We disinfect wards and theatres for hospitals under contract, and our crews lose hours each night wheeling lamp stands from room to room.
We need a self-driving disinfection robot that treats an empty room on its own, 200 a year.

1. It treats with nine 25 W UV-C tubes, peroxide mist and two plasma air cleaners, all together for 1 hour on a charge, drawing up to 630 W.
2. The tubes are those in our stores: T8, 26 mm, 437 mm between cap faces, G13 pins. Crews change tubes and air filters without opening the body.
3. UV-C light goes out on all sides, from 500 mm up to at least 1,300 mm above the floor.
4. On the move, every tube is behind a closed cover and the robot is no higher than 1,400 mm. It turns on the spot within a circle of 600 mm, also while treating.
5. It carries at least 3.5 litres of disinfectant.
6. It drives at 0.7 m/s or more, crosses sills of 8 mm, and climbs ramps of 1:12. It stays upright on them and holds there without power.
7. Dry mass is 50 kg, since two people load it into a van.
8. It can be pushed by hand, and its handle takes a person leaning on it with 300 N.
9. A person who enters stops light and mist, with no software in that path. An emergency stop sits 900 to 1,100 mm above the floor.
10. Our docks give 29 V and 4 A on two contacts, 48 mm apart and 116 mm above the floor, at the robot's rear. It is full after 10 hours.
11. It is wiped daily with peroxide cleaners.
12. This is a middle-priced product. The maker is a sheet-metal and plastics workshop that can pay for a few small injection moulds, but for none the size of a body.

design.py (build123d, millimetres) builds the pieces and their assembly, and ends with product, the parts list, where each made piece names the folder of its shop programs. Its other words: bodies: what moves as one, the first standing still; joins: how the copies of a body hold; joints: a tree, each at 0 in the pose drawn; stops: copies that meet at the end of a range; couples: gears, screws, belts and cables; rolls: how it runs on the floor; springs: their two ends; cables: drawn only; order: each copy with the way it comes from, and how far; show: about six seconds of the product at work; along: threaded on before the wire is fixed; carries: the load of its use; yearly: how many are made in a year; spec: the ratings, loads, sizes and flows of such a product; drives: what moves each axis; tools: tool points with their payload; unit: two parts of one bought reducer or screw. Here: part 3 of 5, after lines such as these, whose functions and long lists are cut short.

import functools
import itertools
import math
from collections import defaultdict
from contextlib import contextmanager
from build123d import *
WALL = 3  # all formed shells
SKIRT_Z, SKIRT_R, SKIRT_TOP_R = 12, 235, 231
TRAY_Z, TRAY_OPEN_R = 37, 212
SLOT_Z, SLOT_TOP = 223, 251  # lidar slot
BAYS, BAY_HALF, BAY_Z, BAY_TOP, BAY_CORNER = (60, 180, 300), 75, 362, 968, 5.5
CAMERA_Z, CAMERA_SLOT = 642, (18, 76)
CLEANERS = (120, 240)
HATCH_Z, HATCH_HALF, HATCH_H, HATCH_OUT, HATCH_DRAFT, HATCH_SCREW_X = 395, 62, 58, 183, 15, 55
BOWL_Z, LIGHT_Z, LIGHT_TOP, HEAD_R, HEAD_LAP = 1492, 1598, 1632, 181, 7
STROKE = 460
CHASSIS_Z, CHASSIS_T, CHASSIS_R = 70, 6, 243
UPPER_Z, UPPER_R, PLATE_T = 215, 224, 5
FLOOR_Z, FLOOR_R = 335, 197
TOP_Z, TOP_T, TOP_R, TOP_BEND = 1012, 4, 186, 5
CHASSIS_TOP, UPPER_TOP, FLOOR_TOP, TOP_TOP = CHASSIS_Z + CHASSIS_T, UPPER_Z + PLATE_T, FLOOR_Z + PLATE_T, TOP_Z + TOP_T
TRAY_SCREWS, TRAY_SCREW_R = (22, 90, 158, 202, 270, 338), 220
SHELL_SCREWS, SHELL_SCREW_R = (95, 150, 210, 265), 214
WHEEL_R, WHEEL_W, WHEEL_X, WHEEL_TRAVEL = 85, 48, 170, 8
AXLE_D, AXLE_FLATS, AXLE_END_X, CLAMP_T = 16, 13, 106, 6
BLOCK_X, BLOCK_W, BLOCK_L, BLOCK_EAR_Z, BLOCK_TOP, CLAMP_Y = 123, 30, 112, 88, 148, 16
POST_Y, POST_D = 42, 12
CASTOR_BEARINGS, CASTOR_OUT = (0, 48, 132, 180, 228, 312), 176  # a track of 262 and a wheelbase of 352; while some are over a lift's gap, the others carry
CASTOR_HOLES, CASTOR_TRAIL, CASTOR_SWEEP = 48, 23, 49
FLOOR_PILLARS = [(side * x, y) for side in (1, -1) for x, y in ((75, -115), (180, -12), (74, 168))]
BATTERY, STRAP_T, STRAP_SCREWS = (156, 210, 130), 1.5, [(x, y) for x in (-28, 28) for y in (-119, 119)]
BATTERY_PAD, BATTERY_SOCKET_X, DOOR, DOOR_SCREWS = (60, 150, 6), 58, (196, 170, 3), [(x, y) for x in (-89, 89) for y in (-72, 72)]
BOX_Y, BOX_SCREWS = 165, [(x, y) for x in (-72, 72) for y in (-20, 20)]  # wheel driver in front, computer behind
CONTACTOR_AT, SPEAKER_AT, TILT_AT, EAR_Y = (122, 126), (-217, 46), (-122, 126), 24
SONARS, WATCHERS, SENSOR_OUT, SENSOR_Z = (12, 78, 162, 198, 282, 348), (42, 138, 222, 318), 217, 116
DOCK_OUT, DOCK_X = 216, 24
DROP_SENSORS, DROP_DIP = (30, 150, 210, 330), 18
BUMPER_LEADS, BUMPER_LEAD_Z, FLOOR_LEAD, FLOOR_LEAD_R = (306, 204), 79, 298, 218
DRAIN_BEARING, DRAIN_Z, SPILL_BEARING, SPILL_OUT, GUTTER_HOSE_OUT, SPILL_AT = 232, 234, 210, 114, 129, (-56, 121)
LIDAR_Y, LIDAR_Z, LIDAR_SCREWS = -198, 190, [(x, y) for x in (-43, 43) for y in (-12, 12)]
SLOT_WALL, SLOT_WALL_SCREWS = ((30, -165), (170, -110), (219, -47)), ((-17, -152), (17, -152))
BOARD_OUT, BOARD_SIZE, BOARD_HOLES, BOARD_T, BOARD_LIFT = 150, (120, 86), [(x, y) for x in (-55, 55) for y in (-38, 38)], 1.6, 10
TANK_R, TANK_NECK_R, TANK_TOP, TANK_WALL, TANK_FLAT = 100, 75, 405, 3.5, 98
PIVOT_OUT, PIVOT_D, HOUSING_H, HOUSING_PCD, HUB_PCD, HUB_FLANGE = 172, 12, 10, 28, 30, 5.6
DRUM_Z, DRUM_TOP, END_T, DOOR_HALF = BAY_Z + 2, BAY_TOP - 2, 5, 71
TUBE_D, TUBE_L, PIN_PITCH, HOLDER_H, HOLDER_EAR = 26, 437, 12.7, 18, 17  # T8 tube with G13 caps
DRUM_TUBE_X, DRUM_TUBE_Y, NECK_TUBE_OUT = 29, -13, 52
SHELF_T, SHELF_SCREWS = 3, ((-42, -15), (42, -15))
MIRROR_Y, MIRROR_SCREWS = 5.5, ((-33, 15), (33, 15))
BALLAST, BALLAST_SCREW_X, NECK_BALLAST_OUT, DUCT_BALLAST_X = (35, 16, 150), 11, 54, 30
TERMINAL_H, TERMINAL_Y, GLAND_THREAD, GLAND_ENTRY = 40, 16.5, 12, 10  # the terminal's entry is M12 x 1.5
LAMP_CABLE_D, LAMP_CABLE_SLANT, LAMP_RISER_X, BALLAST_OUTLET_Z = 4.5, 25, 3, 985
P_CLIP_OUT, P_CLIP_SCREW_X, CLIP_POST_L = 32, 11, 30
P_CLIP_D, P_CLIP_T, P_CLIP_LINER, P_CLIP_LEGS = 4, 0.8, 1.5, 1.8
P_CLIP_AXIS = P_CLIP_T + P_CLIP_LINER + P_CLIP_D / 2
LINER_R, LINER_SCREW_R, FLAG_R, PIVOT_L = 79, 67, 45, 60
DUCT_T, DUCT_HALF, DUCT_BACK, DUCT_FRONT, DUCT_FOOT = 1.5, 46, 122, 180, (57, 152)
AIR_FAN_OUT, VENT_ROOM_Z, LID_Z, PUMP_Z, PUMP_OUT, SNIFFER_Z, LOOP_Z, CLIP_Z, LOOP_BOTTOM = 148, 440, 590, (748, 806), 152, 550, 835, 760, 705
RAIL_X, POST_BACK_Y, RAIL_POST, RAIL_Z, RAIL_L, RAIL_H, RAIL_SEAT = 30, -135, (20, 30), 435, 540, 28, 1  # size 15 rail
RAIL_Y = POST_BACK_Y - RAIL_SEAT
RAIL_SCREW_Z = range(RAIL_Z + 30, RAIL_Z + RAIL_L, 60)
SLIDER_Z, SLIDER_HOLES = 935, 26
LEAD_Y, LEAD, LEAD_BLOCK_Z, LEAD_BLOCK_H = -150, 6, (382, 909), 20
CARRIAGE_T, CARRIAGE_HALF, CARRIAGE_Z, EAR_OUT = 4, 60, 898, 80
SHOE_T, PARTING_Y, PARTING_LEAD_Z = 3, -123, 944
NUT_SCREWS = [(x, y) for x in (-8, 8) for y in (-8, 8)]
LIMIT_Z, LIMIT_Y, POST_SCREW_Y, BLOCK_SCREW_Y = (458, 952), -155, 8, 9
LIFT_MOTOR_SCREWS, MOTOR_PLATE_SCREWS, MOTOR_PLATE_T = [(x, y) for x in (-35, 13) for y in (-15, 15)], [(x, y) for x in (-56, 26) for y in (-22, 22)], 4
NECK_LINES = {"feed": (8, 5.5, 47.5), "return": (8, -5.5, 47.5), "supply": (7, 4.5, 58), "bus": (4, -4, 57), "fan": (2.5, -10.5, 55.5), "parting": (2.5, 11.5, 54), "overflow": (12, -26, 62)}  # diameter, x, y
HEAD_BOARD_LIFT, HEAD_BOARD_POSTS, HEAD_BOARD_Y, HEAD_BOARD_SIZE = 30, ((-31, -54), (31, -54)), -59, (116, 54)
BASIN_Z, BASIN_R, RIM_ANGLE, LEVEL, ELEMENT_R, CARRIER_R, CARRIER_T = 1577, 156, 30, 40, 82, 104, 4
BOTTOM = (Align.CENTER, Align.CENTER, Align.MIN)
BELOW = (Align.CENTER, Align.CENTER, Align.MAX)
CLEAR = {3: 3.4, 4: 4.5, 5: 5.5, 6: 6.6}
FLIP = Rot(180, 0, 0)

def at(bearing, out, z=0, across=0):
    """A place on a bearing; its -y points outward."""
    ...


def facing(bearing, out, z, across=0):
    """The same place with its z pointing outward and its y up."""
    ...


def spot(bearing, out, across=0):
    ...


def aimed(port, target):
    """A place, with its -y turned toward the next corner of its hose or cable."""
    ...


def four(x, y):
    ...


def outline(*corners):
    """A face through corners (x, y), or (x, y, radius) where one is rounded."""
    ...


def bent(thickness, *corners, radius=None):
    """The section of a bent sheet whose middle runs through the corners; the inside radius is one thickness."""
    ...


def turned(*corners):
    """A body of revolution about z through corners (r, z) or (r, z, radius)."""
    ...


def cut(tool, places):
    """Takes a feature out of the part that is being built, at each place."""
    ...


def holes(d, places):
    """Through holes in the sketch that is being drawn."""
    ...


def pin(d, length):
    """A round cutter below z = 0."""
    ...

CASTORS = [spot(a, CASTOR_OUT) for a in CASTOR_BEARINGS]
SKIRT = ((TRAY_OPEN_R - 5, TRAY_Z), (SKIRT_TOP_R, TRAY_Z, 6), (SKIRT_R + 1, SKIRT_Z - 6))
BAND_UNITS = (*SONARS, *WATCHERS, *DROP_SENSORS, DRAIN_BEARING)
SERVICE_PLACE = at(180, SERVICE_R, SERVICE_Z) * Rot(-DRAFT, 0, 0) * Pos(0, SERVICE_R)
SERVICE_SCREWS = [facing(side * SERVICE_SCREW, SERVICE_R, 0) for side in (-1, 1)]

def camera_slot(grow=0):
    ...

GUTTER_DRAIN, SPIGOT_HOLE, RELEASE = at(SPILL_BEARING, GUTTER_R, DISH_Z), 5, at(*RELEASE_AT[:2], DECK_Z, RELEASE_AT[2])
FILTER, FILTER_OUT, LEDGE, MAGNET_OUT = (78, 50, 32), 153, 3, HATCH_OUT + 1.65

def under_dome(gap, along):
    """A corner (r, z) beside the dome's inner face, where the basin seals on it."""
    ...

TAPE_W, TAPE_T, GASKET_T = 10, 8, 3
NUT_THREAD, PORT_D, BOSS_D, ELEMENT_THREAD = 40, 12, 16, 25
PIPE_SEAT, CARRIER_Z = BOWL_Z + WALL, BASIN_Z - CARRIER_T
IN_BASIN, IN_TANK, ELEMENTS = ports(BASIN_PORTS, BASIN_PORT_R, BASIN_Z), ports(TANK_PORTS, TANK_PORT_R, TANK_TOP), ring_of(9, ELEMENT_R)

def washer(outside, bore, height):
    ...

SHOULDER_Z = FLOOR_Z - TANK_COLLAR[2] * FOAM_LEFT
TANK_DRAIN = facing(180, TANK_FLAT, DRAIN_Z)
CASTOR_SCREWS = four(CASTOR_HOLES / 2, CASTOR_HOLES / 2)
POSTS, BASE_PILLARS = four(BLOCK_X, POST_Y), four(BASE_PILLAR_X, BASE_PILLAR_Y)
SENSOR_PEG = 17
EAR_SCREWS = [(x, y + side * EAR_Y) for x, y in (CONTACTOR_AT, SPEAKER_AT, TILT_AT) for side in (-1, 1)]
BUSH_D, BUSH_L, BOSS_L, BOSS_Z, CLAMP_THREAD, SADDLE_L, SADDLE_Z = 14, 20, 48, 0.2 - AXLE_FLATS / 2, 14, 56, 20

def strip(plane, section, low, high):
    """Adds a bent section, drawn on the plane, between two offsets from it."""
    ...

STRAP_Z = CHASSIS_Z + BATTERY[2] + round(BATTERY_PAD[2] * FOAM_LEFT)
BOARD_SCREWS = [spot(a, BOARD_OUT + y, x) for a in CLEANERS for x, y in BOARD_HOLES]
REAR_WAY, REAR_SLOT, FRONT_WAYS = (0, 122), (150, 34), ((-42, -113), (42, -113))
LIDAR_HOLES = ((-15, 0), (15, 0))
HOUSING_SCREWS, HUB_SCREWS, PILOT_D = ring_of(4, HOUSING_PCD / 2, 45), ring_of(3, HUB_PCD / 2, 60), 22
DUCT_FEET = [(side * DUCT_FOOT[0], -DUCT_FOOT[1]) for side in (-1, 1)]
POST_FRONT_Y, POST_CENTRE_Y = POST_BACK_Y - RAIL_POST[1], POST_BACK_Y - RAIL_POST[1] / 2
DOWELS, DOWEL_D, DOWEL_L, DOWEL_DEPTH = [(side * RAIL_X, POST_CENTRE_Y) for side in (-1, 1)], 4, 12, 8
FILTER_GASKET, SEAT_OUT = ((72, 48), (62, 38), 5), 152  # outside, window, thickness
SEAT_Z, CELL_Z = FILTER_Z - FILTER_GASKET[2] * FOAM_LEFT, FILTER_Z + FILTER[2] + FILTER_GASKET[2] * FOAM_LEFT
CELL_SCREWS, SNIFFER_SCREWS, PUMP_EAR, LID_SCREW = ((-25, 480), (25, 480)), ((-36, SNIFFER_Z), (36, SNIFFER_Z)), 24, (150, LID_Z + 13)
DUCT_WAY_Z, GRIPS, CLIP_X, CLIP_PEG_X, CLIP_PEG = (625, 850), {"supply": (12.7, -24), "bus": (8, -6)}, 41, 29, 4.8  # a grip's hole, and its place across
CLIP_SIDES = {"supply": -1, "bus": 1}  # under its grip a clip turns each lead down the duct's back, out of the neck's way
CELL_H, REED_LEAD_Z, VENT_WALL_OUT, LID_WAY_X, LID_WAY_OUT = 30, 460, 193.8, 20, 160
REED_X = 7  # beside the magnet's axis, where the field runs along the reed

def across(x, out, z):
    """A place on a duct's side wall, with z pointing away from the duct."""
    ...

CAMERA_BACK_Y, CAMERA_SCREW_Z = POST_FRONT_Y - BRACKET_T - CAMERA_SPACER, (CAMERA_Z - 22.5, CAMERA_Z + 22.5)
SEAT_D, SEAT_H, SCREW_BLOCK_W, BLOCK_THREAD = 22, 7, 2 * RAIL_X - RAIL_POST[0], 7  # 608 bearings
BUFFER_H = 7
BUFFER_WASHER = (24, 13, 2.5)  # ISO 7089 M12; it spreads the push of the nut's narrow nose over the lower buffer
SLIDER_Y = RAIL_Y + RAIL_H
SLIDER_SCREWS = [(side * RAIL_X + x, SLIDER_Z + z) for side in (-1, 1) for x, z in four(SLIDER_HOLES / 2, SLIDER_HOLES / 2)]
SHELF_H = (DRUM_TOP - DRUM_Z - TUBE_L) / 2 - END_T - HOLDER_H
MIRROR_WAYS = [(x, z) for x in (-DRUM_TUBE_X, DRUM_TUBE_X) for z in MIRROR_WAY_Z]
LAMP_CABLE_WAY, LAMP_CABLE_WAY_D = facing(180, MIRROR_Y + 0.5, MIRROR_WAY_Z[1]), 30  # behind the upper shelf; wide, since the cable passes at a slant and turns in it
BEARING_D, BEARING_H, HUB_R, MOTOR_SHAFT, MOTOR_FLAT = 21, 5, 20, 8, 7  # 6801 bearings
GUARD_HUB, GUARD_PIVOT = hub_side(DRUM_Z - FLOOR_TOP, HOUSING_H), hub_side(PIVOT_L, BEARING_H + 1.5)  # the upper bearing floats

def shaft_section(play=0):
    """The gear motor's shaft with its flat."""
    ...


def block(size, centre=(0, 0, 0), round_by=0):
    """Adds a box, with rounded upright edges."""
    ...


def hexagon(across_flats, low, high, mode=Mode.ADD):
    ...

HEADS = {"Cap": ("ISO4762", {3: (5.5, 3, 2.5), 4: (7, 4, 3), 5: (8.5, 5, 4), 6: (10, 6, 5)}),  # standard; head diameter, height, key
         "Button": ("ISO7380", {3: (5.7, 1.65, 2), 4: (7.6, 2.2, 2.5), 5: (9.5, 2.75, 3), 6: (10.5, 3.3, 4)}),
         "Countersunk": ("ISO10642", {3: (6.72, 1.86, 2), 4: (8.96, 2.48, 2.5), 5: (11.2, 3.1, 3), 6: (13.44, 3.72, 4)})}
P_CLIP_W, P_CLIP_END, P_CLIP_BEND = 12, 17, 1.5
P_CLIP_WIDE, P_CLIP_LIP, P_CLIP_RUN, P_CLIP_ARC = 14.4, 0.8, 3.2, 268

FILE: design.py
def make_p_clip_band():
    """The cable runs along y; the lower leg lies on z = 0."""
    r, b, upper = P_CLIP_AXIS - P_CLIP_T / 2, P_CLIP_BEND + P_CLIP_T / 2, P_CLIP_LEGS - P_CLIP_T / 2
    fall = math.degrees(math.asin((P_CLIP_AXIS - upper - b) / (r + b)))
    knee = (r + b) * math.cos(math.radians(fall))
    with BuildPart() as band:
        with BuildLine(Plane.XZ) as path:
            Line((P_CLIP_END, P_CLIP_T / 2), (0, P_CLIP_T / 2))
            CenterArc((0, P_CLIP_AXIS), r, -90, -270 - fall)
            CenterArc((knee, upper + b), b, 180 - fall, 90 + fall)
            Line((knee, upper), (P_CLIP_END, upper))
        with BuildSketch(Plane((P_CLIP_END, 0, P_CLIP_T / 2), (0, 1, 0), (-1, 0, 0))):
            Rectangle(P_CLIP_W, P_CLIP_T)
        sweep(path=path.line)
        cut(pin(5.3, 4), [(P_CLIP_SCREW_X, 0, 3)])
        fillet(band.edges().filter_by(Axis.Z).group_by(Axis.X)[-1], 0.4 * P_CLIP_W)
    return band.part

def make_p_clip_liner():
    with BuildPart() as liner:
        with BuildSketch(Plane.YZ) as channel:  # its lips grip the band's edges
            with Locations((0, (P_CLIP_T + P_CLIP_LINER - P_CLIP_LIP) / 2)):
                Rectangle(P_CLIP_WIDE, P_CLIP_T + P_CLIP_LINER + P_CLIP_LIP)
            with Locations((0, P_CLIP_T / 2)):
                Rectangle(P_CLIP_W + 0.1, P_CLIP_T + 0.1, mode=Mode.SUBTRACT)
            with Locations((0, -0.5)):
                Rectangle(P_CLIP_W - 4, 1.2, mode=Mode.SUBTRACT)
        extrude(amount=P_CLIP_RUN)
        revolve(channel.sketch, Axis((0, 0, P_CLIP_AXIS), (0, 1, 0)), P_CLIP_ARC)
        split(bisect_by=Plane.XY)
    return liner.part


def make_cable_gland():
    """M12 x 1.5, its seal drawn shut on the lamp cable."""
    r, bore, seal, nut = GLAND_THREAD / 2, 3.5, LAMP_CABLE_D / 2, 8.4
    with BuildPart() as gland:
        hexagon(15, 0, 3.5)
        Hole(bore)
        add(turned((bore, -8), (r, -8), (r, 5.5), (nut, 5.5), (nut, 16), (r, 22), (bore, 22), (bore, 20), (seal, 20), (seal, 14), (bore, 14)))
    return gland.part


def make_edge_trim():
    with BuildPart() as trim:
        for grow, low, high in ((0, -PLATE_T, 0), (3, 0, 1)):
            with BuildSketch(Plane.XY.offset(low)):
                SlotOverall(REAR_SLOT[0] + grow, REAR_SLOT[1] + grow)
                SlotOverall(REAR_SLOT[0] - 2, REAR_SLOT[1] - 2, mode=Mode.SUBTRACT)
            extrude(amount=high - low)
    return trim.part


def make_o_ring(bore):
    with BuildPart() as ring:
        Torus(bore / 2 + 1, 1)
    return ring.part


def make_basin_gasket():
    """At its free size, on the dome."""
    return turned(*[under_dome(a * TAPE_T, b * TAPE_W / 2) for a, b in ((0, -1), (0, 1), (1, 1), (1, -1))])


def make_hub_motor_stator():
    """6.5 inch hub motor with a spring-applied brake inside; z is its axis, outward. The leads leave through the axle."""
    end = AXLE_END_X - WHEEL_X
    with BuildPart() as stator:
        add(turned((4.5, end), (AXLE_D / 2 - 0.5, end), (AXLE_D / 2, end + 0.5), (AXLE_D / 2, -3), (34, -3), (34, -13), (52, -13), (52, 13), (34, 13), (34, 3), (AXLE_D / 2, 3), (AXLE_D / 2, 19), (0, 19), (0, -8), (4.5, -8)))
        with Locations(*[(side * (AXLE_FLATS / 2 + 2), 0, end) for side in (-1, 1)]):
            Box(4, 20, BLOCK_W + 3, align=BOTTOM, mode=Mode.SUBTRACT)
    return stator.part


def make_hub_motor_rotor():
    bore = AXLE_D / 2 + 0.04
    return turned((bore, -23), (20, -23), (24, -20), (64, -20), (64, 20), (24, 20), (20, 23), (0, 23), (0, 19.1), (bore, 19.1), (bore, 12), (18, 12), (18, 16), (52.6, 16), (52.6, -16), (18, -16), (18, -12), (bore, -12))


def make_hub_motor_tyre():
    return turned((64, -WHEEL_W / 2), (WHEEL_R, -WHEEL_W / 2, 10), (WHEEL_R, WHEEL_W / 2, 10), (64, WHEEL_W / 2))


CASTOR_D, FLANGE_T = 50, 2.5
CASTOR_AXLE = Pos(-CASTOR_TRAIL, 0, CASTOR_D / 2 - CHASSIS_Z) * Rot(90, 0, 0)


def make_castor_plate():
    with BuildPart() as plate:
        block((60, 60, FLANGE_T), (0, 0, -FLANGE_T / 2), 5)
        cut(pin(CLEAR[5], FLANGE_T), CASTOR_SCREWS)
        add(turned((0, -2), (14.4, -2), (18.4, -5.9), (4, -5.9), (4, -12.1), (5.8, -12.1), (3.6, -14), (0, -14)))  # upper race and king pin
    return plate.part


def make_castor_fork():
    with BuildPart() as fork:
        strip(Plane.YZ, bent(2, (-13.5, -60), (-13.5, -11), (13.5, -11), (13.5, -60), radius=3), -40, 30)
        extrude(Plane.XZ * outline((20, -10), (-20, -10), (-33.5, -53, 7), (-17, -53, 7), (20, -18)), 20, both=True, mode=Mode.INTERSECT)
        add(turned((0, -10), (20, -10), (18.4, -6), (0, -6)))  # lower race
        cut(pin(8.2, 14), [(0, 0, 0)])
        add(CASTOR_AXLE * Pos(0, 0, 18) * pin(6, 36))
        add([CASTOR_AXLE * Pos(0, 0, z) * pin(10, 3.5) for z in (18, -14.5)])
    return fork.part


def make_castor_wheel():
    with BuildPart() as wheel:
        add(CASTOR_AXLE * turned((3.1, -12.3), (7.4, -12.3), (7.4, -5), (17, -5), (17, -10), (CASTOR_D / 2, -10, 3), (CASTOR_D / 2, 10, 3), (17, 10), (17, 5), (7.4, 5), (7.4, 12.3), (3.1, 12.3)))
    return wheel.part


SOCKET_Y, SOCKET_Z, PLUG_L, POLE_D, POLE_X = BATTERY[1] / 2 + 17, 168, 22, 4.5, 4


def make_battery():
    with BuildPart() as battery:
        with BuildSketch():
            RectangleRounded(*BATTERY[:2], 6)
        extrude(amount=BATTERY[2])
        fillet(battery.edges().group_by(Axis.Z)[-1], 3)
        block((28, 18, 16), (BATTERY_SOCKET_X, SOCKET_Y - 9, SOCKET_Z - CHASSIS_Z), 2)  # keyed power socket, facing the service hatch
        with Locations((BATTERY_SOCKET_X, SOCKET_Y - 5, SOCKET_Z - CHASSIS_Z)):
            Box(22, 10, 10, mode=Mode.SUBTRACT)
        cut(pin(POLE_D, 6), [facing(180, SOCKET_Y - 10, SOCKET_Z - CHASSIS_Z, x - BATTERY_SOCKET_X) for x in (-POLE_X, POLE_X)])
    return battery.part


def make_battery_plug():
    with BuildPart() as plug_body:
        block((21.8, 10, 9.8), (0, -5, 0))
        for x in (-POLE_X, POLE_X):  # the sprung pins grip
            add(facing(180, -10, 0, x) * pin(POLE_D + 0.04, 5))
        block((26, PLUG_L, 14), (0, PLUG_L / 2, 0), 2)
    return plug_body.part


def make_battery_pad():
    with BuildPart() as pad:
        Box(*BATTERY_PAD, align=BELOW)
    return pad.part


def cased_box(high):
    """A finned aluminium case with a mounting flange; its sockets face -y."""
    with BuildPart() as box:
        block((158, 54, FLANGE_T), (0, 0, FLANGE_T / 2), 3)
        block((130, 66, high), (0, 0, high / 2), 3)
        with Locations((0, 10, high)):
            with GridLocations(8, 0, 15, 1):
                Box(4, 46, 5, align=BELOW, mode=Mode.SUBTRACT)
        for x in (-48, -24, 0, 24, 48):
            block((18, 10, 6), (x, -24, high + 3))
        cut(pin(CLEAR[4], FLANGE_T), [(*p, FLANGE_T) for p in BOX_SCREWS])
    return box.part


DRIVER_H, COMPUTER_H = 32, 48


def make_wheel_driver():
    return cased_box(DRIVER_H)


def make_computer():
    return cased_box(COMPUTER_H)


def eared(side):
    """A round unit on a flange with two ears."""
    with BuildPart() as unit:
        block((14, 2 * EAR_Y + 12, FLANGE_T), (0, 0, FLANGE_T / 2), 4)
        add(turned(*side))
        cut(pin(CLEAR[4], FLANGE_T), [(0, y, FLANGE_T) for y in (-EAR_Y, EAR_Y)])
    return unit.part


def make_contactor():
    with BuildPart() as contactor:
        add(eared(((0, 0), (19, 0), (19, 48, 3), (0, 48))))
        add([Pos(x, 0, 56) * pin(6, 8) for x in (-9, 9)])  # main terminals
    return contactor.part


def make_speaker():
    return eared(((0, 0), (19.5, 0), (19.5, 4), (11, 12), (11, 20), (0, 20)))


def make_tilt_switch():
    return eared(((0, 0), (15, 0), (15, 18, 2), (0, 18)))


def make_band_sensor(dip=0):
    """Stands on the chassis by a screw and a peg, and looks through the black band."""
    high = SENSOR_Z - CHASSIS_TOP
    with BuildPart() as sensor:
        block((20, 30, 3), (0, -9, 1.5), 2)
        block((20, 16, high + 11), (0, -16, (high + 11) / 2), 2)
        add(facing(0, 25, high) * Rot(dip, 0, 0) * pin(10, 5) if dip else facing(0, 27, high) * pin(16, 4))
        add(Pos(0, -SENSOR_PEG) * pin(4.3, 3))
        cut(pin(CLEAR[4], 3), [(0, 0, 3)])
    return sensor.part


DRAIN_BARB = (0, -13, SENSOR_Z - CHASSIS_TOP + 21)


def make_drain_coupling():
    """Stands like a sensor; the drain hose of the service kit opens its valve."""
    high = SENSOR_Z - CHASSIS_TOP
    with BuildPart() as coupling:
        add(make_band_sensor())
        cut(pin(9, 8), [facing(0, 27, high)])
        add(Pos(DRAIN_BARB) * washer(9, 4, 10).moved(Pos(0, 0, -10)))
    return coupling.part


def make_dock_block():
    high = SENSOR_Z - CHASSIS_TOP
    with BuildPart() as dock:
        block((76, 30, 3), (0, -9, 1.5), 3)
        block((76, 16, high + 14), (0, -16, (high + 14) / 2), 3)
        cut(pin(CLEAR[4], 3), [(x, 0, 3) for x in (-DOCK_X, DOCK_X)])
        cut(pin(6, 10), [facing(0, 24, high, x) for x in (-DOCK_X, DOCK_X)])
        cut(pin(8, 10), [facing(0, 24, high)])  # socket of the emergency charging cable
    return dock.part


def make_dock_pad():
    return turned((0, -10), (3, -10), (3, 0), (11, 0), (11, 1), (10.5, 1.5), (0, 1.5))


def make_radar():
    """Hangs under z = 0 and looks outward through the head's bowl."""
    with BuildPart() as radar:
        block((12, 18, FLANGE_T), (0, -3, -FLANGE_T / 2), 2)
        block((30, 9, 20), (0, -13.5, -10), 2)
        cut(pin(CLEAR[3], FLANGE_T), [(0, 0, 0)])
    return radar.part


def make_lidar():
    with BuildPart() as lidar:
        block((50, 50, 29), (0, 0, 14.5), 4)
        add(turned((0, 29), (24, 29), (24, 70, 4), (0, 70)))
        cut(pin(3, 7), [Pos(*p) * FLIP for p in LIDAR_HOLES])
    return lidar.part


def make_floor_light():
    r = lambda z: SKIRT_TOP_R + (TRAY_Z - z) * (SKIRT[2][0] - SKIRT_TOP_R) / (TRAY_Z - SKIRT[2][1]) - WALL - 0.06
    return turned((r(14) - 2, 14), (r(14), 14), (r(24), 24), (r(24) - 2, 24))


def make_head_light():
    return washer(2 * HEAD_R + 0.16, 2 * HEAD_R - 4, 10)


GUARD_MOTOR_L, GUARD_SHAFT_L = 110.5, 20


def make_guard_motor():
    with BuildPart() as motor:
        bore, end = MOTOR_SHAFT / 2 + 0.04, -GUARD_MOTOR_L
        add(turned((bore, 2), (PILOT_D / 2, 2), (PILOT_D / 2, 0), (18, 0), (18, -39.5), (17.4, -39.5), (17.4, end + 14), (15, end + 14), (15, end, 2), (0, end), (0, -12), (8.1, -12), (8.1, -8.8), (bore, -8.8)))
        cut(pin(3, 7), HOUSING_SCREWS)
    return motor.part


def flatted_shaft(low, flat_from, end):
    with BuildPart() as shaft:
        add(Pos(0, 0, flat_from) * pin(MOTOR_SHAFT, flat_from - low))
        extrude(Pos(0, 0, flat_from) * shaft_section(), end - flat_from, dir=(0, 0, 1))
    return shaft.part


def make_guard_motor_shaft():
    with BuildPart() as shaft:
        add(flatted_shaft(-11.9, 4, GUARD_SHAFT_L))
        add(Pos(0, 0, -8.9) * pin(16, 3))  # planet carrier
    return shaft.part


def make_lift_motor():
    with BuildPart() as motor:
        block((58, 40, 33), (-11, 0, -16.5), 3)
        add(Pos(0, 0, 1) * pin(13, 1))
        add(Pos(-40, 0, -16.5) * Rot(0, -90, 0) * turned((0, 0), (15.75, 0), (15.75, 52, 1.5), (13, 52), (13, 62, 1.5), (0, 62)))  # motor and encoder
        cut(pin(MOTOR_SHAFT + 0.08, 31), [(0, 0, 1)])
        cut(pin(4, 7), LIFT_MOTOR_SCREWS)
    return motor.part


def make_lift_motor_shaft():
    return flatted_shaft(-29.9, 3, 15)


RING_SPACER = LEAD_BLOCK_H - 2 * SEAT_H
COUPLING_Z, COUPLING_L, COUPLING_R, COUPLING_SCREW_Z, STUB_D = FLOOR_Z + 2, 25, 9, (6, 21), 7
LEAD_END, LEAD_THREAD_Z, LOCK_NUT_Z = COUPLING_Z + 15, COUPLING_Z + COUPLING_L + 2, LEAD_BLOCK_Z[0] - RING_SPACER


def make_lead_screw():
    low, high = LEAD_BLOCK_Z[0] + LEAD_BLOCK_H, LEAD_BLOCK_Z[1]
    with BuildPart() as screw:
        add(turned((0, LEAD_END), (3, LEAD_END), (STUB_D / 2, LEAD_END + 0.5), (STUB_D / 2, LEAD_THREAD_Z), (4, LEAD_THREAD_Z + 0.5), (4, low), (6, low), (6, high - 0.5), (4, high - 0.5),
                   (4, high + 9.5), (3.5, high + 10), (0, high + 10)))
        with Locations((0, -5, LEAD_END)):  # flat for the coupling's screw
            Box(8, 4, LEAD_THREAD_Z - LEAD_END - 1, align=BOTTOM, mode=Mode.SUBTRACT)
    return screw.part


COUPLING_SCREWS = [facing(0, COUPLING_R, z) for z in COUPLING_SCREW_Z]


def make_coupling():
    with BuildPart() as coupling:
        add(turned((4.01, 0), (COUPLING_R, 0), (COUPLING_R, COUPLING_L), (STUB_D / 2 + 0.01, COUPLING_L), (STUB_D / 2 + 0.01, 12), (4.01, 12)))
        cut(pin(4, COUPLING_R), COUPLING_SCREWS)
    return coupling.part


NUT_FLANGE, NUT_L = 6, CARRIAGE_Z - SHOE_T - STROKE - LEAD_BLOCK_Z[0] - LEAD_BLOCK_H - BUFFER_H - BUFFER_WASHER[2]


def make_lead_nut():
    with BuildPart() as nut:
        add(turned((6.05, -NUT_L), (8.1, -NUT_L), (8.1, -NUT_FLANGE), (14.5, -NUT_FLANGE), (14.5, 0), (6.05, 0)))
        cut(pin(3, NUT_FLANGE), NUT_SCREWS)
    return nut.part


PARTING_H = 18


def make_parting_switch():
    with BuildPart() as switch:
        hexagon(10, 0, 4)
        add(turned((0, -CARRIAGE_T), (3, -CARRIAGE_T), (3, 0), (4, 0), (4, PARTING_H), (0, PARTING_H)))
    return switch.part


def rail_section(play=0):
    half = ((7.5 + play, 0), (7.5 + play, 5.5), (5.5 + play, 7.5), (5.5 + play, 10), (7.5 + play, 12), (7.5 + play, 15 + play))
    return outline(*half, *[(-x, y) for x, y in half[::-1]])


def make_rail():
    """Its seat lies on y = 0."""
    with BuildPart() as rail:
        extrude(Pos(0, 0, RAIL_Z) * rail_section(), RAIL_L)
        cut(turned((0, 0), (3.75, 0), (3.75, -5.3), (2.25, -5.3), (2.25, -15), (0, -15)), [facing(180, 15, z) for z in RAIL_SCREW_Z])
    return rail.part


def make_slider():
    with BuildPart() as slider:
        block((34, RAIL_H - 4.3, 39.4), (0, (RAIL_H + 4.3) / 2, 0))
        block((33, RAIL_H - 5.3, 61.4), (0, (RAIL_H + 3.3) / 2, 0))
        extrude(rail_section(0.04), 40, both=True, mode=Mode.SUBTRACT)
        cut(pin(4, 5), [facing(180, RAIL_H, z, x) for x, z in four(SLIDER_HOLES / 2, SLIDER_HOLES / 2)])
    return slider.part


def make_proximity_switch():
    with BuildPart() as switch:
        block((14, 26, 8), (0, -7, 4), 2)
        cut(pin(CLEAR[4], 8), [(0, 0, 8)])
    return switch.part


REED, AIR_FAN_T = (28, 14, 6), 38


def make_reed_switch():
    with BuildPart() as switch:
        block(REED, (0, 0, REED[2] / 2), 2)
    return switch.part


def make_fan(size, screws, thick=25):
    with BuildPart() as fan:
        with BuildSketch():
            RectangleRounded(size, size, 4)
            Circle(size / 2 - 1.5, mode=Mode.SUBTRACT)
            holes(CLEAR[4], screws)
        extrude(amount=thick)
        add(Pos(0, 0, thick) * pin(0.42 * size, thick - 3))
        with Locations((0, 0, thick), Pos(0, 0, thick) * Rot(0, 0, 90)):  # struts
            Box(size - 2, 3, 2, align=BELOW)
        with Locations(*[at(360 / 7 * k, 0.32 * size, thick / 2 - 0.5) * Rot(0, 35, 0) for k in range(7)]):
            Box(0.24 * size, 0.27 * size, 1)
    return fan.part


def make_filter():
    with BuildPart() as pad:
        Box(*FILTER, align=BOTTOM)
        chamfer(pad.edges().filter_by(Axis.X).group_by(Axis.Y)[-1], 2.5)  # leads in between the gaskets
        with Locations((0, 0, FILTER[2])):
            with GridLocations(3, 0, 22, 1):  # pleats
                Box(1, FILTER[1] - 10, FILTER[2] - 3, align=BELOW, mode=Mode.SUBTRACT)
    return pad.part


def make_plasma_module():
    """On bearing 0: a cassette of electrode plates over an earthed finger guard, with its high-voltage supply above."""
    back = -DUCT_BACK - DUCT_T
    with BuildPart() as module:
        block((84, 54, CELL_H), (0, back - 27, CELL_Z + CELL_H / 2), 3)
        with Locations((0, back - 33, CELL_Z + CELL_H / 2)):
            with GridLocations(8, 0, 8, 1):
                Box(7, 34, CELL_H, mode=Mode.SUBTRACT)
        with Locations((0, back - 33, CELL_Z)):
            with GridLocations(0, 7, 1, 4):
                Box(64, 1, 1, align=BOTTOM)
        block((70, 16, 70), (0, back - 8, CELL_Z + CELL_H + 35), 2)
        cut(pin(CLEAR[3], 16), [facing(0, 16 - back, z, x) for x, z in CELL_SCREWS])
    return module.part


def make_air_sensor():
    """On bearing 0: it faces the vents, so that room air reaches it ahead of cell and filter"""
    back = -DUCT_BACK - DUCT_T
    with BuildPart() as sensor:
        block((60, 24, 50), (0, back - 12, SNIFFER_Z), 3)
        cut(pin(12, 4), [facing(0, 24 - back, SNIFFER_Z, x) for x in (-14, 14)])
        block((82, 2, 12), (0, back - 1, SNIFFER_Z))  # ears
        cut(pin(CLEAR[3], 2), [facing(0, 2 - back, z, x) for x, z in SNIFFER_SCREWS])
    return sensor.part


def make_pump():
    """The head stands on z = 0 with its two hose fittings toward -y; the motor lies below."""
    with BuildPart() as pump:
        block((2 * PUMP_EAR + 8, 14, 2), (0, 0, 1), 4)
        add(turned((0, -44), (13.8, -44, 2), (13.8, 0), (16, 0), (16, 22, 3), (0, 22)))
        add([facing(0, 22, 12, x) * pin(11, 12) for x in (-8, 8)])
        cut(pin(CLEAR[3], 2), [(x, 0, 2) for x in (-PUMP_EAR, PUMP_EAR)])
    return pump.part


FITTING_H, ELBOW_L, BOSS_H, PROBE_H, DIP = 18, 20, 9, 14, TANK_TOP - UPPER_TOP - TANK_WALL - 3
TANK_PROBE_L, BASIN_PROBE_L = 180, 60
WELD_FOOT = ((PORT_D / 2, -WALL), (PORT_D / 2, 0), (9, 0), (9, 3))


def fitting(bore, nut, *inside):
    """Spin-welded on z = 0, with a nut that clamps the hose; inside: the corners of a pipe that reaches into the vessel."""
    return turned((bore / 2, inside[0][1] if inside else -WALL), *inside, *WELD_FOOT, (nut / 2 - 1.5, 3), (nut / 2 - 1.5, 6), (nut / 2, 6), (nut / 2, FITTING_H), (bore / 2, FITTING_H))


def make_hose_fitting():
    return fitting(4, 13)


def make_dip_tube():
    return fitting(4, 13, (4, -DIP), (4, -WALL))


def make_overflow_pipe():
    return fitting(8, 17, (PORT_D / 2 - 0.5, -WALL - LEVEL), (PORT_D / 2 - 0.5, -WALL))


ELBOW_Z, DRAIN_ELBOW_Z = FITTING_H - 5, 16


def make_hose_elbow(bore=8, nut=17, axis=ELBOW_Z):
    with BuildPart() as elbow:
        add(turned((0, -WALL), *WELD_FOOT, (6.5, 3), (6.5, axis + 7, 2), (0, axis + 7)))
        add([facing(0, ELBOW_L, axis) * pin(d, length) for d, length in ((11, ELBOW_L), (nut, 12))])
        cut(pin(9, axis + 5 + WALL), [(0, 0, axis + 5)])
        cut(pin(bore, ELBOW_L), [facing(0, ELBOW_L, axis)])
    return elbow.part


BULKHEAD_UP, BULKHEAD_DOWN, SPIGOT_L = 24, 20, 16


def make_bulkhead(plate, branch=False):
    """For the spill hose; its thin skirt snaps into a plate below z = 0. The branch takes the gutter's hose."""
    y, barb = SPILL_OUT - GUTTER_HOSE_OUT, -plate - 0.1
    with BuildPart() as body:
        add(turned((0, -BULKHEAD_DOWN), (6, -BULKHEAD_DOWN), (6, 0), (6.9, 0), (6.9, barb - 3), (7.5, barb - 3), (8.4, barb - 0.5), (8.4, barb), (7.9, barb), (7.9, 0), (9, 0), (9, 14), (6, 14),
                   (6, BULKHEAD_UP), (0, BULKHEAD_UP)))
        if branch:
            block((10, 20, 10), (0, y + 5, 8), 3)
            add(Pos(0, y, BULKHEAD_UP) * pin(8, 12))
            cut(pin(5, BULKHEAD_UP - 5), [(0, y, BULKHEAD_UP)])
            cut(pin(4, -y), [facing(0, -y, 8)])
        cut(pin(9, BULKHEAD_UP + BULKHEAD_DOWN), [(0, 0, BULKHEAD_UP)])
    return body.part


def make_gutter_spigot():
    r = SPIGOT_HOLE / 2 - 0.05
    return turned((1.7, -SPIGOT_L), (2.8, -SPIGOT_L), (2.8, -WALL - 2), (4, -WALL - 2), (4, -WALL), (r, -WALL), (r, 0), (1.7, 0))


def make_probe_boss():
    r = PORT_D / 2
    return turned((r, -WALL), (BOSS_D / 2, -WALL), (BOSS_D / 2, 0), (12, 0), (12, 3), (10.5, 3), (10.5, BOSS_H), (r + 2.7, BOSS_H), (r + 2.7, BOSS_H - 1.5), (r, BOSS_H - 1.5))


def make_probe(length):
    """Its collar seats on z = 0; the rod reaches into the liquid."""
    with BuildPart() as probe:
        add(turned((0, -length), (3, -length, 2), (3, -11), (PORT_D / 2, -11), (PORT_D / 2, 0), (7, 0), (7, PROBE_H), (0, PROBE_H)))
        hexagon(19, 0, 5)
    return probe.part


def make_mist_element():
    """A 20 mm disc behind its own seal, with the oscillator in the body."""
    return turned((0, -22), (ELEMENT_THREAD / 2, -22), (ELEMENT_THREAD / 2, 0), (17, 0), (17, 3, 1), (10, 3), (10, 1), (0, 1))


SEAL_T, SEAL_SQUEEZED = 2, 1.6


def make_element_seal():
    return washer(32, ELEMENT_THREAD + 0.2, SEAL_T)


def make_ballast(high=BALLAST[2]):
    with BuildPart() as ballast:
        block((*BALLAST[:2], high), (0, 0, high / 2), 2)
        cut(pin(3, 8), [Pos(x, 0) * FLIP for x in (-BALLAST_SCREW_X, BALLAST_SCREW_X)])
    return ballast.part


def make_lamp_terminal():
    with BuildPart() as terminal:
        add(make_ballast(TERMINAL_H))
        cut(pin(GLAND_THREAD, GLAND_ENTRY), [(0, 0, TERMINAL_H)])
    return terminal.part


def make_lamp_holder():
    """G13: the pins enter by the slot from -y and are turned a quarter into the contacts."""
    top = HOLDER_H - 0.8
    with BuildPart() as holder:
        block((2 * HOLDER_EAR + 8, 12, 3), (0, 0, 1.5), 3)
        add(turned((0, 0), (13, 0), (13, top), (PIN_PITCH / 2 + 1.2, top), (PIN_PITCH / 2 + 1.2, top - 8), (PIN_PITCH / 2 - 1.2, top - 8), (PIN_PITCH / 2 - 1.2, top), (0, top)))
        with Locations((0, -4, top)):
            Box(2.8, 22, 8, align=BELOW, mode=Mode.SUBTRACT)
        cut(pin(CLEAR[3], 3), [(x, 0, 3) for x in (-HOLDER_EAR, HOLDER_EAR)])
    return holder.part


CAP_L = 14


def make_uv_tube():
    return turned((0, CAP_L - TUBE_L / 2), (TUBE_D / 2, CAP_L - TUBE_L / 2), (TUBE_D / 2, TUBE_L / 2 - CAP_L), (0, TUBE_L / 2 - CAP_L))


def make_uv_tube_cap():
    with BuildPart() as cap:
        add(turned((0, TUBE_L / 2 - CAP_L), (12.6, TUBE_L / 2 - CAP_L), (12.6, TUBE_L / 2, 1), (0, TUBE_L / 2)))
        add([Pos(side * PIN_PITCH / 2, 0, TUBE_L / 2 + 7) * pin(2.35, 7) for side in (-1, 1)])
    return cap.part


def make_camera():
    with BuildPart() as camera:
        block((25, 25, 90), (0, CAMERA_BACK_Y - 12.5, CAMERA_Z), 5)
        extrude(facing(0, 24 - CAMERA_BACK_Y, 0) * camera_slot(-0.4), 9)
        cut(pin(3, 9), [Pos(0, CAMERA_BACK_Y, z) * Rot(-90, 0, 0) for z in CAMERA_SCREW_Z])
    return camera.part


STOP_TRAVEL = 4


def make_stop_body():
    return turned((0, -34), (10.5, -34), (10.5, -16), (11, -16), (11, 0), (20, 0), (20, 3), (17, 6), (15.3, 6), (15.3, 1), (5.05, 1), (5.05, -12), (0, -12))


def make_stop_head():
    return turned((0, -7), (5, -7), (5, 1 + STOP_TRAVEL), (15, 1 + STOP_TRAVEL), (15, 13, 4), (0, 15))


def make_power_button():
    return turned((0, -26), (10, -26), (10, -14), (11, -14), (11, 0), (15, 0), (15, 1), (13, 2.5), (10, 2.5), (10, 2), (0, 2))


# ---------------------------------------------------------------- where each copy goes, in the order of assembly
UP, DOWN, FORWARD, BACKWARD = (0, 0, 1), (0, 0, -1), (0, -1, 0), (0, 1, 0)
HERE, OVER = Pos(), Rot(0, 180, 0)
PLACES, BODIES, JOINS, ORDER, SCREWS = defaultdict(list), defaultdict(list), [], [], {}
BENCHES, MOVING = [ORDER], ["base"]


def towards(place, way=UP):
    """A place's own direction, in the robot's frame."""
    return tuple(round(v, 5) + 0 for v in (place * Pos(*way)).position - place.position)


def outward(bearing):
    return towards(at(bearing, 0), FORWARD)


def place(name, *places, body=None):
    """Enters copies of a piece and gives their names."""
    first = len(PLACES[name])
    PLACES[name] += [p if isinstance(p, Location) else Pos(*p) for p in places or [HERE]]
    names = [f"{name}-{k + 1}" for k in range(first, len(PLACES[name]))]
    BODIES[body or MOVING[-1]] += names
    return names


def step(names, way=UP, travel=40, **more):
    coming = more if "path" in more else {"from": way, "travel": travel, **more}
    BENCHES[-1].append({"put": names, **coming} if BENCHES[-1] else {"put": names})


def join(how, names, *others):
    JOINS.extend([name, other, how] for name in names for other in others)


def fit(name, *places, way=UP, travel=40, body=None, route=None, **joins):
    """Places copies, puts them in as one step, and joins them (glue=["Deck-1"])."""
    names = place(name, *places, body=body)
    step(names, way, travel, **route or {})
    for how, others in joins.items():
        join(how, names, *others)
    return names


def fit_each(name, places, way=UP, **more):
    """The same for copies that each come along a direction of their own place."""
    ways = defaultdict(list)
    for p in places:
        p = p if isinstance(p, Location) else Pos(*p)
        ways[towards(p, way)].append(p)
    return [copy for w, alike in ways.items() for copy in fit(name, *alike, way=w, **more)]


def drive(kind, d, length, places, **route):
    name = f"{kind} screw M{d}x{length}"
    SCREWS[name] = f"{HEADS[kind][0]} M{d}x{length}"
    return fit_each(name, places, travel=length + 2, route=route)


def under(points, z):
    """Places for screws that go in from below."""
    return [Pos(*p, z) * FLIP for p in points]


def above(points, z):
    return [Pos(*p, z) for p in points]


def within(frame, places):
    return [frame * (p if isinstance(p, Location) else Pos(*p)) for p in places]


@contextmanager
def bench(name, way=UP, travel=60, body=None):
    """What is fitted inside is built aside, and then put in as one."""
    BENCHES.append([])
    MOVING.append(body or MOVING[-1])
    yield
    MOVING.pop()
    ORDER.append({"group": name, "steps": BENCHES.pop()})
    step(["@" + name], way, travel)


def press_bearing(number, where, housing, shaft, body, way=UP, on_shaft="press"):
    outer, inner = place(f"Bearing {number} outer ring", where), place(f"Bearing {number} inner ring", where, body=body)
    step(outer + inner, way, 12)
    join("press", outer, *housing)
    join(on_shaft, inner, shaft)


def clinch(sheet, places, name="Small clinch nut"):
    """Self-clinching nuts, pressed in on the side that the places face."""
    fit_each(name, places, travel=6, press=sheet)


SIDES = {"right": HERE, "left": Rot(0, 0, 180)}
GUARDS = dict(zip(("right guard", "rear guard", "left guard"), BAYS))
CASTOR_PLACES = {f"castor {k + 1}": Pos(x, y, CHASSIS_Z) * Rot(0, 0, -90) for k, (x, y) in enumerate(CASTORS)}
BOXES = {"Wheel driver": Pos(0, -BOX_Y, CHASSIS_TOP) * Rot(0, 0, 180), "Computer": Pos(0, BOX_Y, CHASSIS_TOP)}
BOARDS = dict(zip(("Power board", "Control board"), [at(a, BOARD_OUT, UPPER_TOP + BOARD_LIFT) for a in CLEANERS]))
HEAD_BOARD = Pos(0, HEAD_BOARD_Y, PIPE_SEAT + HEAD_BOARD_LIFT)
LIFT_MOTOR = Pos(0, LEAD_Y, FLOOR_Z - MOTOR_PLATE_T)
LIMIT_SWITCHES = [across(RAIL_X + RAIL_POST[0] / 2, -LIMIT_Y, z) * Rot(0, 0, 180) for z in LIMIT_Z]
NUT_SEAT = WALL + 0.35
BATTERY_PLUG, SPILL_TEE = Pos(BATTERY_SOCKET_X, SOCKET_Y, SOCKET_Z), at(SPILL_BEARING, SPILL_OUT, FLOOR_TOP)


def hose_clip(side, z):
    """A place over or under one of the overflow hose's two clips."""
    return at(CLEANERS[1], DUCT_BACK - 7.2, z, side * CLIP_X)


ELBOWS = {"spill": aimed(IN_TANK["spill"], SPILL_TEE), "overflow": aimed(IN_TANK["overflow"], hose_clip(-1, 0))}


def fit_probe(name, port, vessel):
    fit_each("Probe boss", [port], weld=vessel)
    fit_each("Probe O-ring", [port * Pos(0, 0, BOSS_H - 0.75)])
    fit_each(name, [port * Pos(0, 0, BOSS_H)], travel=DIP + 20)

def build_base():
    chassis = fit("Chassis plate")
    fit("Cable bush 10", at(FLOOR_LEAD, FLOOR_LEAD_R, CHASSIS_TOP), press=chassis)
    fit("Spill outlet", (*SPILL_AT, CHASSIS_TOP), snap=chassis)
    plates = [at(a, CASTOR_OUT, CHASSIS_Z) for a in CASTOR_BEARINGS]
    for (name, p), plate in zip(CASTOR_PLACES.items(), plates):
        step(place("Castor plate", plate) + place("Castor fork", p, body=name) + place("Castor wheel", p, body=name + " wheel"), DOWN)
    drive("Button", 5, 8, [q for p in plates for q in within(p, under(CASTOR_SCREWS, -FLANGE_T))])
    for side, turn in SIDES.items():
        axle, motor = turn * Pos(BLOCK_X, 0, WHEEL_R), turn * Pos(WHEEL_X, 0, WHEEL_R) * Rot(0, 90, 0)
        posts = [turn * Pos(BLOCK_X, y) for y in (-POST_Y, POST_Y)]
        with bench(side + " wheel unit", travel=120, body=side + " axle"):
            holder = fit("Axle block", axle)
            for z, way in ((BLOCK_EAR_Z, DOWN), (BLOCK_TOP - BUSH_L, UP)):
                fit("Post bush", *[Pos(0, 0, z) * p for p in posts], way=way, press=holder)
            step(place("Hub motor stator", motor) + place("Hub motor rotor", motor, body=side + " wheel") + place("Hub motor tyre", motor, body=side + " wheel"), DOWN)
            clamp_z = -AXLE_FLATS / 2 - CLAMP_T
            fit("Axle clamp", axle * Pos(0, 0, clamp_z), way=DOWN)
            drive("Cap", 5, 16, within(axle, under([(0, -CLAMP_Y), (0, CLAMP_Y)], clamp_z)))
            fit("Spring post", *[Pos(0, 0, CHASSIS_TOP) * p for p in posts], travel=80, body="base")
            fit("Stop washer", *[Pos(0, 0, CHASSIS_TOP) * p for p in posts], way=DOWN, body="base", glue=chassis)
        fit("Wheel spring", *[Pos(0, 0, BLOCK_TOP) * p for p in posts], travel=110)
    fit("Base pillar", *above(BASE_PILLARS, CHASSIS_TOP))
    drive("Cap", 6, 16, under(POSTS + BASE_PILLARS, CHASSIS_Z))
    with bench("battery strap", travel=150):
        strap = fit("Battery strap")
        fit("Battery pad", (0, 0, STRAP_Z), way=DOWN, travel=140, glue=strap)
    drive("Button", 4, 6, above(STRAP_SCREWS, CHASSIS_TOP + STRAP_T))
    for name, p in BOXES.items():
        fit(name, p)
    fit("Contactor", (*CONTACTOR_AT, CHASSIS_TOP))
    fit("Speaker", (*SPEAKER_AT, CHASSIS_TOP))
    fit("Tilt switch", (*TILT_AT, CHASSIS_TOP))
    drive("Button", 4, 8, [*[q for p in BOXES.values() for q in within(p, above(BOX_SCREWS, FLANGE_T))], *above(EAR_SCREWS, CHASSIS_TOP + FLANGE_T)])
    fit("Sonar", *[at(a, SENSOR_OUT, CHASSIS_TOP) for a in SONARS])
    fit("People sensor", *[at(a, SENSOR_OUT, CHASSIS_TOP) for a in WATCHERS])
    fit("Drop sensor", *[at(a, SENSOR_OUT, CHASSIS_TOP) for a in DROP_SENSORS])
    fit("Drain coupling", at(DRAIN_BEARING, SENSOR_OUT, CHASSIS_TOP))
    dock, pads = place("Dock block", at(180, DOCK_OUT, CHASSIS_TOP)), place("Dock pad", *[facing(180, DOCK_OUT + 24, SENSOR_Z, x) for x in (-DOCK_X, DOCK_X)])
    step(dock + pads)
    join("press", pads, *dock)  # the block is sold with its pads in it
    drive("Button", 4, 8, above([*[spot(a, SENSOR_OUT) for a in BAND_UNITS], (-DOCK_X, DOCK_OUT), (DOCK_X, DOCK_OUT)], CHASSIS_TOP + 3))
    fit("Tray spacer", *[at(a, TRAY_SCREW_R, TRAY_Z + WALL) for a in TRAY_SCREWS], way=DOWN)
    with bench("tray", DOWN, 120):
        tray = fit("Base tray")
        for a in (0, 180):
            fit("Bumper", Rot(0, 0, a), way=outward(a), glue=tray)
    with bench("skirt", DOWN):
        skirt = fit("Floor skirt")
        fit("Floor light", way=DOWN, glue=skirt)
    drive("Button", 4, 40, under([spot(a, TRAY_SCREW_R) for a in TRAY_SCREWS], TRAY_Z - WALL))
    fit("Sensor band", travel=140, glue=tray)
    with bench("upper plate"):
        plate = fit("Upper plate")
        fit("Cable bush 24", *above(FRONT_WAYS, UPPER_TOP), press=plate)
        fit("Edge trim", (*REAR_WAY, UPPER_TOP), glue=plate)
        fit("Floor pillar", *above(FLOOR_PILLARS, UPPER_TOP))
        drive("Cap", 6, 16, under(FLOOR_PILLARS, UPPER_Z))
        with bench("lidar", DOWN):
            fit("Lidar bracket", (0, LIDAR_Y))
            fit("Lidar", (0, LIDAR_Y, LIDAR_Z))
            drive("Button", 3, 8, within(Pos(0, LIDAR_Y), under(LIDAR_HOLES, LIDAR_Z - 2)))
        drive("Button", 4, 6, within(Pos(0, LIDAR_Y), under(LIDAR_SCREWS, UPPER_Z - 2)))
    drive("Countersunk", 6, 16, above(POSTS + BASE_PILLARS, UPPER_TOP))
    with bench("base shell", travel=210):
        shell = fit("Base shell")
        fit_each("Hatch insert", [SERVICE_PLACE * p * Pos(0, 0, -WALL - 0.15) * FLIP for p in SERVICE_SCREWS], travel=8, press=shell)
    drive("Button", 4, 8, above([spot(a, SHELL_SCREW_R) for a in SHELL_SCREWS], SLOT_Z))
    fit("Slot wall")
    drive("Button", 4, 10, above(SLOT_WALL_SCREWS, SLOT_Z + 1.5))
    with bench("tank", travel=130):
        tank = fit("Tank")
        for name, port in (("Hose fitting", IN_TANK["return"]), ("Dip tube", IN_TANK["feed"]), *[("Hose elbow", p) for p in ELBOWS.values()]):
            fit(name, port, travel=DIP + 10, weld=tank)
        fit("Drain elbow", TANK_DRAIN, way=BACKWARD, weld=tank)
        fit_probe("Tank probe", IN_TANK["probe"], tank)
        fit("Tank collar", (0, 0, SHOULDER_Z), travel=110)
    fit("Short standoff", *above(BOARD_SCREWS, UPPER_TOP))
    for name, p in BOARDS.items():
        fit(name, p)
    drive("Button", 3, 6, above(BOARD_SCREWS, UPPER_TOP + BOARD_LIFT + BOARD_T))


def fit_battery():
    battery = fit("Battery", (0, 0, CHASSIS_Z), way=DOWN, travel=210)
    fit("Battery door", (0, 0, CHASSIS_Z - DOOR[2]), way=DOWN, travel=80)
    drive("Button", 5, 8, under(DOOR_SCREWS, CHASSIS_Z - DOOR[2]))
    fit("Battery plug", BATTERY_PLUG, way=BACKWARD, travel=150, press=battery)
    fit("Service hatch", SERVICE_PLACE, way=BACKWARD)
    drive("Button", 3, 8, [SERVICE_PLACE * p * Pos(0, 0, WALL) for p in SERVICE_SCREWS])


def build_lift():
    low, high = LEAD_BLOCK_Z
    on_screw = lambda z: Pos(0, LEAD_Y, z)
    step(place("Lead screw", on_screw(0), body="lead screw") + place("Lead nut", on_screw(CARRIAGE_Z - SHOE_T), body="neck"))
    MOVING.append("neck")
    fit("Nut shoe", on_screw(CARRIAGE_Z))
    drive("Countersunk", 3, 8, within(on_screw(0), above(NUT_SCREWS, CARRIAGE_Z)))
    with bench("carriage", travel=50):
        carriage = fit("Carriage")
        fit("Parting switch", (0, PARTING_Y, CARRIAGE_Z + CARRIAGE_T), travel=8)
        fit_each("Cable bush 8", [facing(0, -SLIDER_Y, PARTING_LEAD_Z)], travel=8, press=carriage)
    MOVING.pop()
    with bench("upper screw block", travel=30):
        holder = fit("Screw block", on_screw(high))
        press_bearing(608, on_screw(high), holder, "Lead screw-1", "lead screw", DOWN)
        fit("Lift buffer", on_screw(high - BUFFER_H), way=DOWN, glue=holder)
    with bench("lower screw block", DOWN):
        holder = fit("Screw block", on_screw(low))
        press_bearing(608, on_screw(low), holder, "Lead screw-1", "lead screw", DOWN)
        fit("Distance ring", on_screw(low + SEAT_H), body="lead screw")
        press_bearing(608, on_screw(low + LEAD_BLOCK_H - SEAT_H), holder, "Lead screw-1", "lead screw")
        buffer = fit("Lift buffer", on_screw(low + LEAD_BLOCK_H), glue=holder)
        fit("Buffer washer", on_screw(low + LEAD_BLOCK_H + BUFFER_H), glue=buffer)
    fit("Distance ring", on_screw(LOCK_NUT_Z), way=DOWN, body="lead screw")
    fit("Screw nut", on_screw(LOCK_NUT_Z) * FLIP, way=DOWN, body="lead screw")
    fit("Coupling", on_screw(COUPLING_Z), way=DOWN, body="lead screw")
    fit("Set screw M4x6", on_screw(COUPLING_Z) * COUPLING_SCREWS[1], way=FORWARD, travel=8, body="lead screw")
    for name, side in (("right", 1), ("left", -1)):
        x = side * RAIL_X
        with bench(name + " rail post", (side, 0, 0)):
            post = fit("Rail post", (x, POST_CENTRE_Y))
            fit_each("Dowel", [Pos(x, POST_CENTRE_Y, TOP_Z - DOWEL_DEPTH), Pos(x, POST_CENTRE_Y, FLOOR_TOP + DOWEL_DEPTH) * FLIP], travel=12, press=post)
            slider = place("Slider", (x, RAIL_Y, SLIDER_Z), body="neck")
            step(place("Rail", (x, RAIL_Y)) + slider, BACKWARD)
            screws = [facing(180, RAIL_Y + 9.7, z, -x) for z in RAIL_SCREW_Z]
            drive("Cap", 4, 20, screws[:-1])
            drive("Cap", 4, 20, screws[-1:], aside={slider[0]: (0, 0, -60)})
        drive("Cap", 4, 25, [across(x + side * RAIL_POST[0] / 2, y - POST_CENTRE_Y, z + LEAD_BLOCK_H / 2) for z in LEAD_BLOCK_Z for y in (-BLOCK_SCREW_Y, BLOCK_SCREW_Y)])
    MOVING.append("neck")
    drive("Button", 4, 8, [facing(180, SLIDER_Y + CARRIAGE_T, z, x) for x, z in SLIDER_SCREWS])
    MOVING.pop()
    fit_each("Lift switch", LIMIT_SWITCHES)
    drive("Button", 4, 16, [p * Pos(0, 0, 8) for p in LIMIT_SWITCHES])


def fit_tube(middle, holders):
    """A tube's pins enter its holders' slots, and a quarter turn seats them."""
    caps = place("UV tube cap", middle, middle * OVER)
    glass = place("UV tube", middle)
    join("glue", caps, *glass)
    step(glass + caps, towards(middle, FORWARD), turn={"at": tuple(middle.position), "axis": UP, "angle": 90})
    join("clamp", caps[:1], holders[1])
    join("clamp", caps[1:], holders[0])


def fit_holders(frame, places, screw):
    names = fit_each("Lamp holder", within(frame, places), travel=20)
    drive("Button", 3, screw, [frame * p * Pos(x, 0, 3) for p in places for x in (-HOLDER_EAR, HOLDER_EAR)])
    return names


def build_guard(name, pivot):
    """Gives the middle of each tube with its two holders."""
    ends, holders = [], []
    for which, face in (("lower", pivot * Pos(0, 0, DRUM_Z)), ("upper", pivot * Pos(0, 0, DRUM_TOP) * OVER)):
        inward = towards(face)
        with bench(f"{name} {which} end", towards(face, DOWN), 170):
            ends += fit("Guard end", face)
            with bench(f"{name} {which} shelf", inward):
                fit("Lamp shelf", face * Pos(0, 0, END_T))
                holders.append(fit_holders(face, [Pos(x, DRUM_TUBE_Y, END_T + SHELF_H) for x in (-DRUM_TUBE_X, DRUM_TUBE_X)], 6))
            drive("Countersunk", 3, 8, within(face, under(SHELF_SCREWS, 0)))
            if which == "lower":
                fit("Lamp terminal", face * Pos(0, TERMINAL_Y, END_T), way=inward)
                drive("Countersunk", 3, 10, within(face, under([(x, TERMINAL_Y) for x in (-BALLAST_SCREW_X, BALLAST_SCREW_X)], 0)))
                fit("Cable gland", face * Pos(0, TERMINAL_Y, END_T + TERMINAL_H), travel=12)
                fit("Guard flag", face * Pos(FLAG_R, 0) * FLIP, way=DOWN)
                fit("Guard hub", face, way=DOWN)
            else:
                with bench(name + " pivot"):
                    spindle = fit("Guard pivot", face)
                    fit_each("Cable bush 8", [face * Pos(0, 0, -PIVOT_L) * FLIP, face * Pos(0, 0, GUARD_PIVOT[-1][1])], press=spindle)
            drive("Button", 4, 10, within(face, under(HUB_SCREWS, -HUB_FLANGE)))
        if which == "lower":
            with bench(name + " mirror", travel=80):
                sheet = fit("Guard mirror", pivot)
                fit_each("Cable bush 12", [pivot * facing(0, 0.5 - MIRROR_Y, z, x) for x, z in MIRROR_WAYS], travel=10, press=sheet)
                fit_each("Cable bush 30", [pivot * LAMP_CABLE_WAY], travel=10, press=sheet)  # from behind, so that the cable leans on its round lip
        drive("Button", 3, 6, within(face, above(MIRROR_SCREWS, END_T + 1)))
    fit("Guard door", pivot, way=towards(pivot, BACKWARD), glue=ends)
    return [(pivot * Pos(x, DRUM_TUBE_Y, (DRUM_Z + DRUM_TOP) / 2), pair) for x, *pair in zip((-DRUM_TUBE_X, DRUM_TUBE_X), holders[0], holders[1][::-1])]


PUMPS = [Rot(0, 0, CLEANERS[0]) * across(DUCT_HALF, PUMP_OUT, z) * Rot(0, 0, 180) for z in PUMP_Z]


def build_cleaner(name, a):
    turn = Rot(0, 0, a)
    duct = fit("Air duct", turn)
    fit_each("Cable bush 22", [turn * across(x, 152, z) for x in (-DUCT_HALF, DUCT_HALF) for z in DUCT_WAY_Z], travel=10, press=duct)
    clinch(duct, [*[facing(a, DUCT_BACK, z, x) * FLIP for x, z in CELL_SCREWS + SNIFFER_SCREWS * (name == "left")],
                  *[facing(a, DUCT_FRONT - DUCT_T, HATCH_Z, x) * FLIP for x in (-HATCH_SCREW_X, HATCH_SCREW_X)],
                  *[p * Pos(x, 0, -DUCT_T) * FLIP for p in PUMPS * (name == "right") for x in (-PUMP_EAR, PUMP_EAR)]])
    clinch(duct, within(turn, above(DUCT_FEET, FLOOR_TOP + DUCT_T) + under(DUCT_FEET, TOP_Z - DUCT_T)), "Frame clinch nut")
    fit_each("Cable bush 12", [facing(a, DUCT_BACK, REED_LEAD_Z) * FLIP], travel=10, press=duct)
    fit_each("Drawer switch", [facing(a, DUCT_BACK, HATCH_Z, REED_X) * FLIP], glue=duct)
    seat = fit("Filter seat", turn, way=outward(a), travel=80, glue=duct)
    fit("Filter gasket", at(a, SEAT_OUT, SEAT_Z), way=outward(a), travel=80, glue=seat)
    with bench(name + " plasma cell", outward(a), 80):
        cell = fit("Plasma module", turn)
        fit("Filter gasket", at(a, SEAT_OUT, CELL_Z - FILTER_GASKET[2]), way=DOWN, glue=cell)
    drive("Button", 3, 20, [facing(a, DUCT_BACK + DUCT_T + 16, z, x) for x, z in CELL_SCREWS])
    fit("Vent floor", turn, way=outward(a), travel=80, glue=cell)
    with bench(name + " duct lid", outward(a), 80):
        lid = fit("Duct lid", turn)
        clinch(lid, [turn * across(x, *LID_SCREW) * Pos(0, 0, -2 * DUCT_T) * FLIP for x in (-DUCT_HALF, DUCT_HALF)])
        fit_each("Cable bush 10", [at(a, LID_WAY_OUT, LID_Z + DUCT_T, x) for x in [LID_WAY_X] + [-LID_WAY_X] * (name == "left")], travel=10, press=lid)
    drive("Button", 3, 6, [turn * across(x, *LID_SCREW) for x in (-DUCT_HALF, DUCT_HALF)])
    if name == "right":
        fit_each("Pump", PUMPS, travel=48)
        drive("Button", 3, 6, [p * Pos(x, 0, 2) for p in PUMPS for x in (-PUMP_EAR, PUMP_EAR)])
        for line, (_, x) in GRIPS.items():
            fit_each(f"Cable grip {NECK_LINES[line][0]}", [facing(a, DUCT_BACK, LOOP_Z, x) * FLIP], travel=12, snap=duct)
        for line, side in CLIP_SIDES.items():
            fit_each(f"Cable clip {NECK_LINES[line][0]}", [facing(a, DUCT_BACK, CLIP_Z, side * CLIP_PEG_X) * FLIP * Rot(0, 0, 90 + 90 * side)], travel=12, snap=duct)
    else:
        fit_each("Hose clip", [facing(a, DUCT_BACK, CLIP_Z, side * CLIP_PEG_X) * FLIP * Rot(0, 0, 90 - 90 * side) for side in (-1, 1)], travel=12, snap=duct)
        fit("Air sensor", turn, way=outward(a), travel=80)
        drive("Button", 3, 6, [facing(a, DUCT_BACK + DUCT_T + 2, z, x) for x, z in SNIFFER_SCREWS])
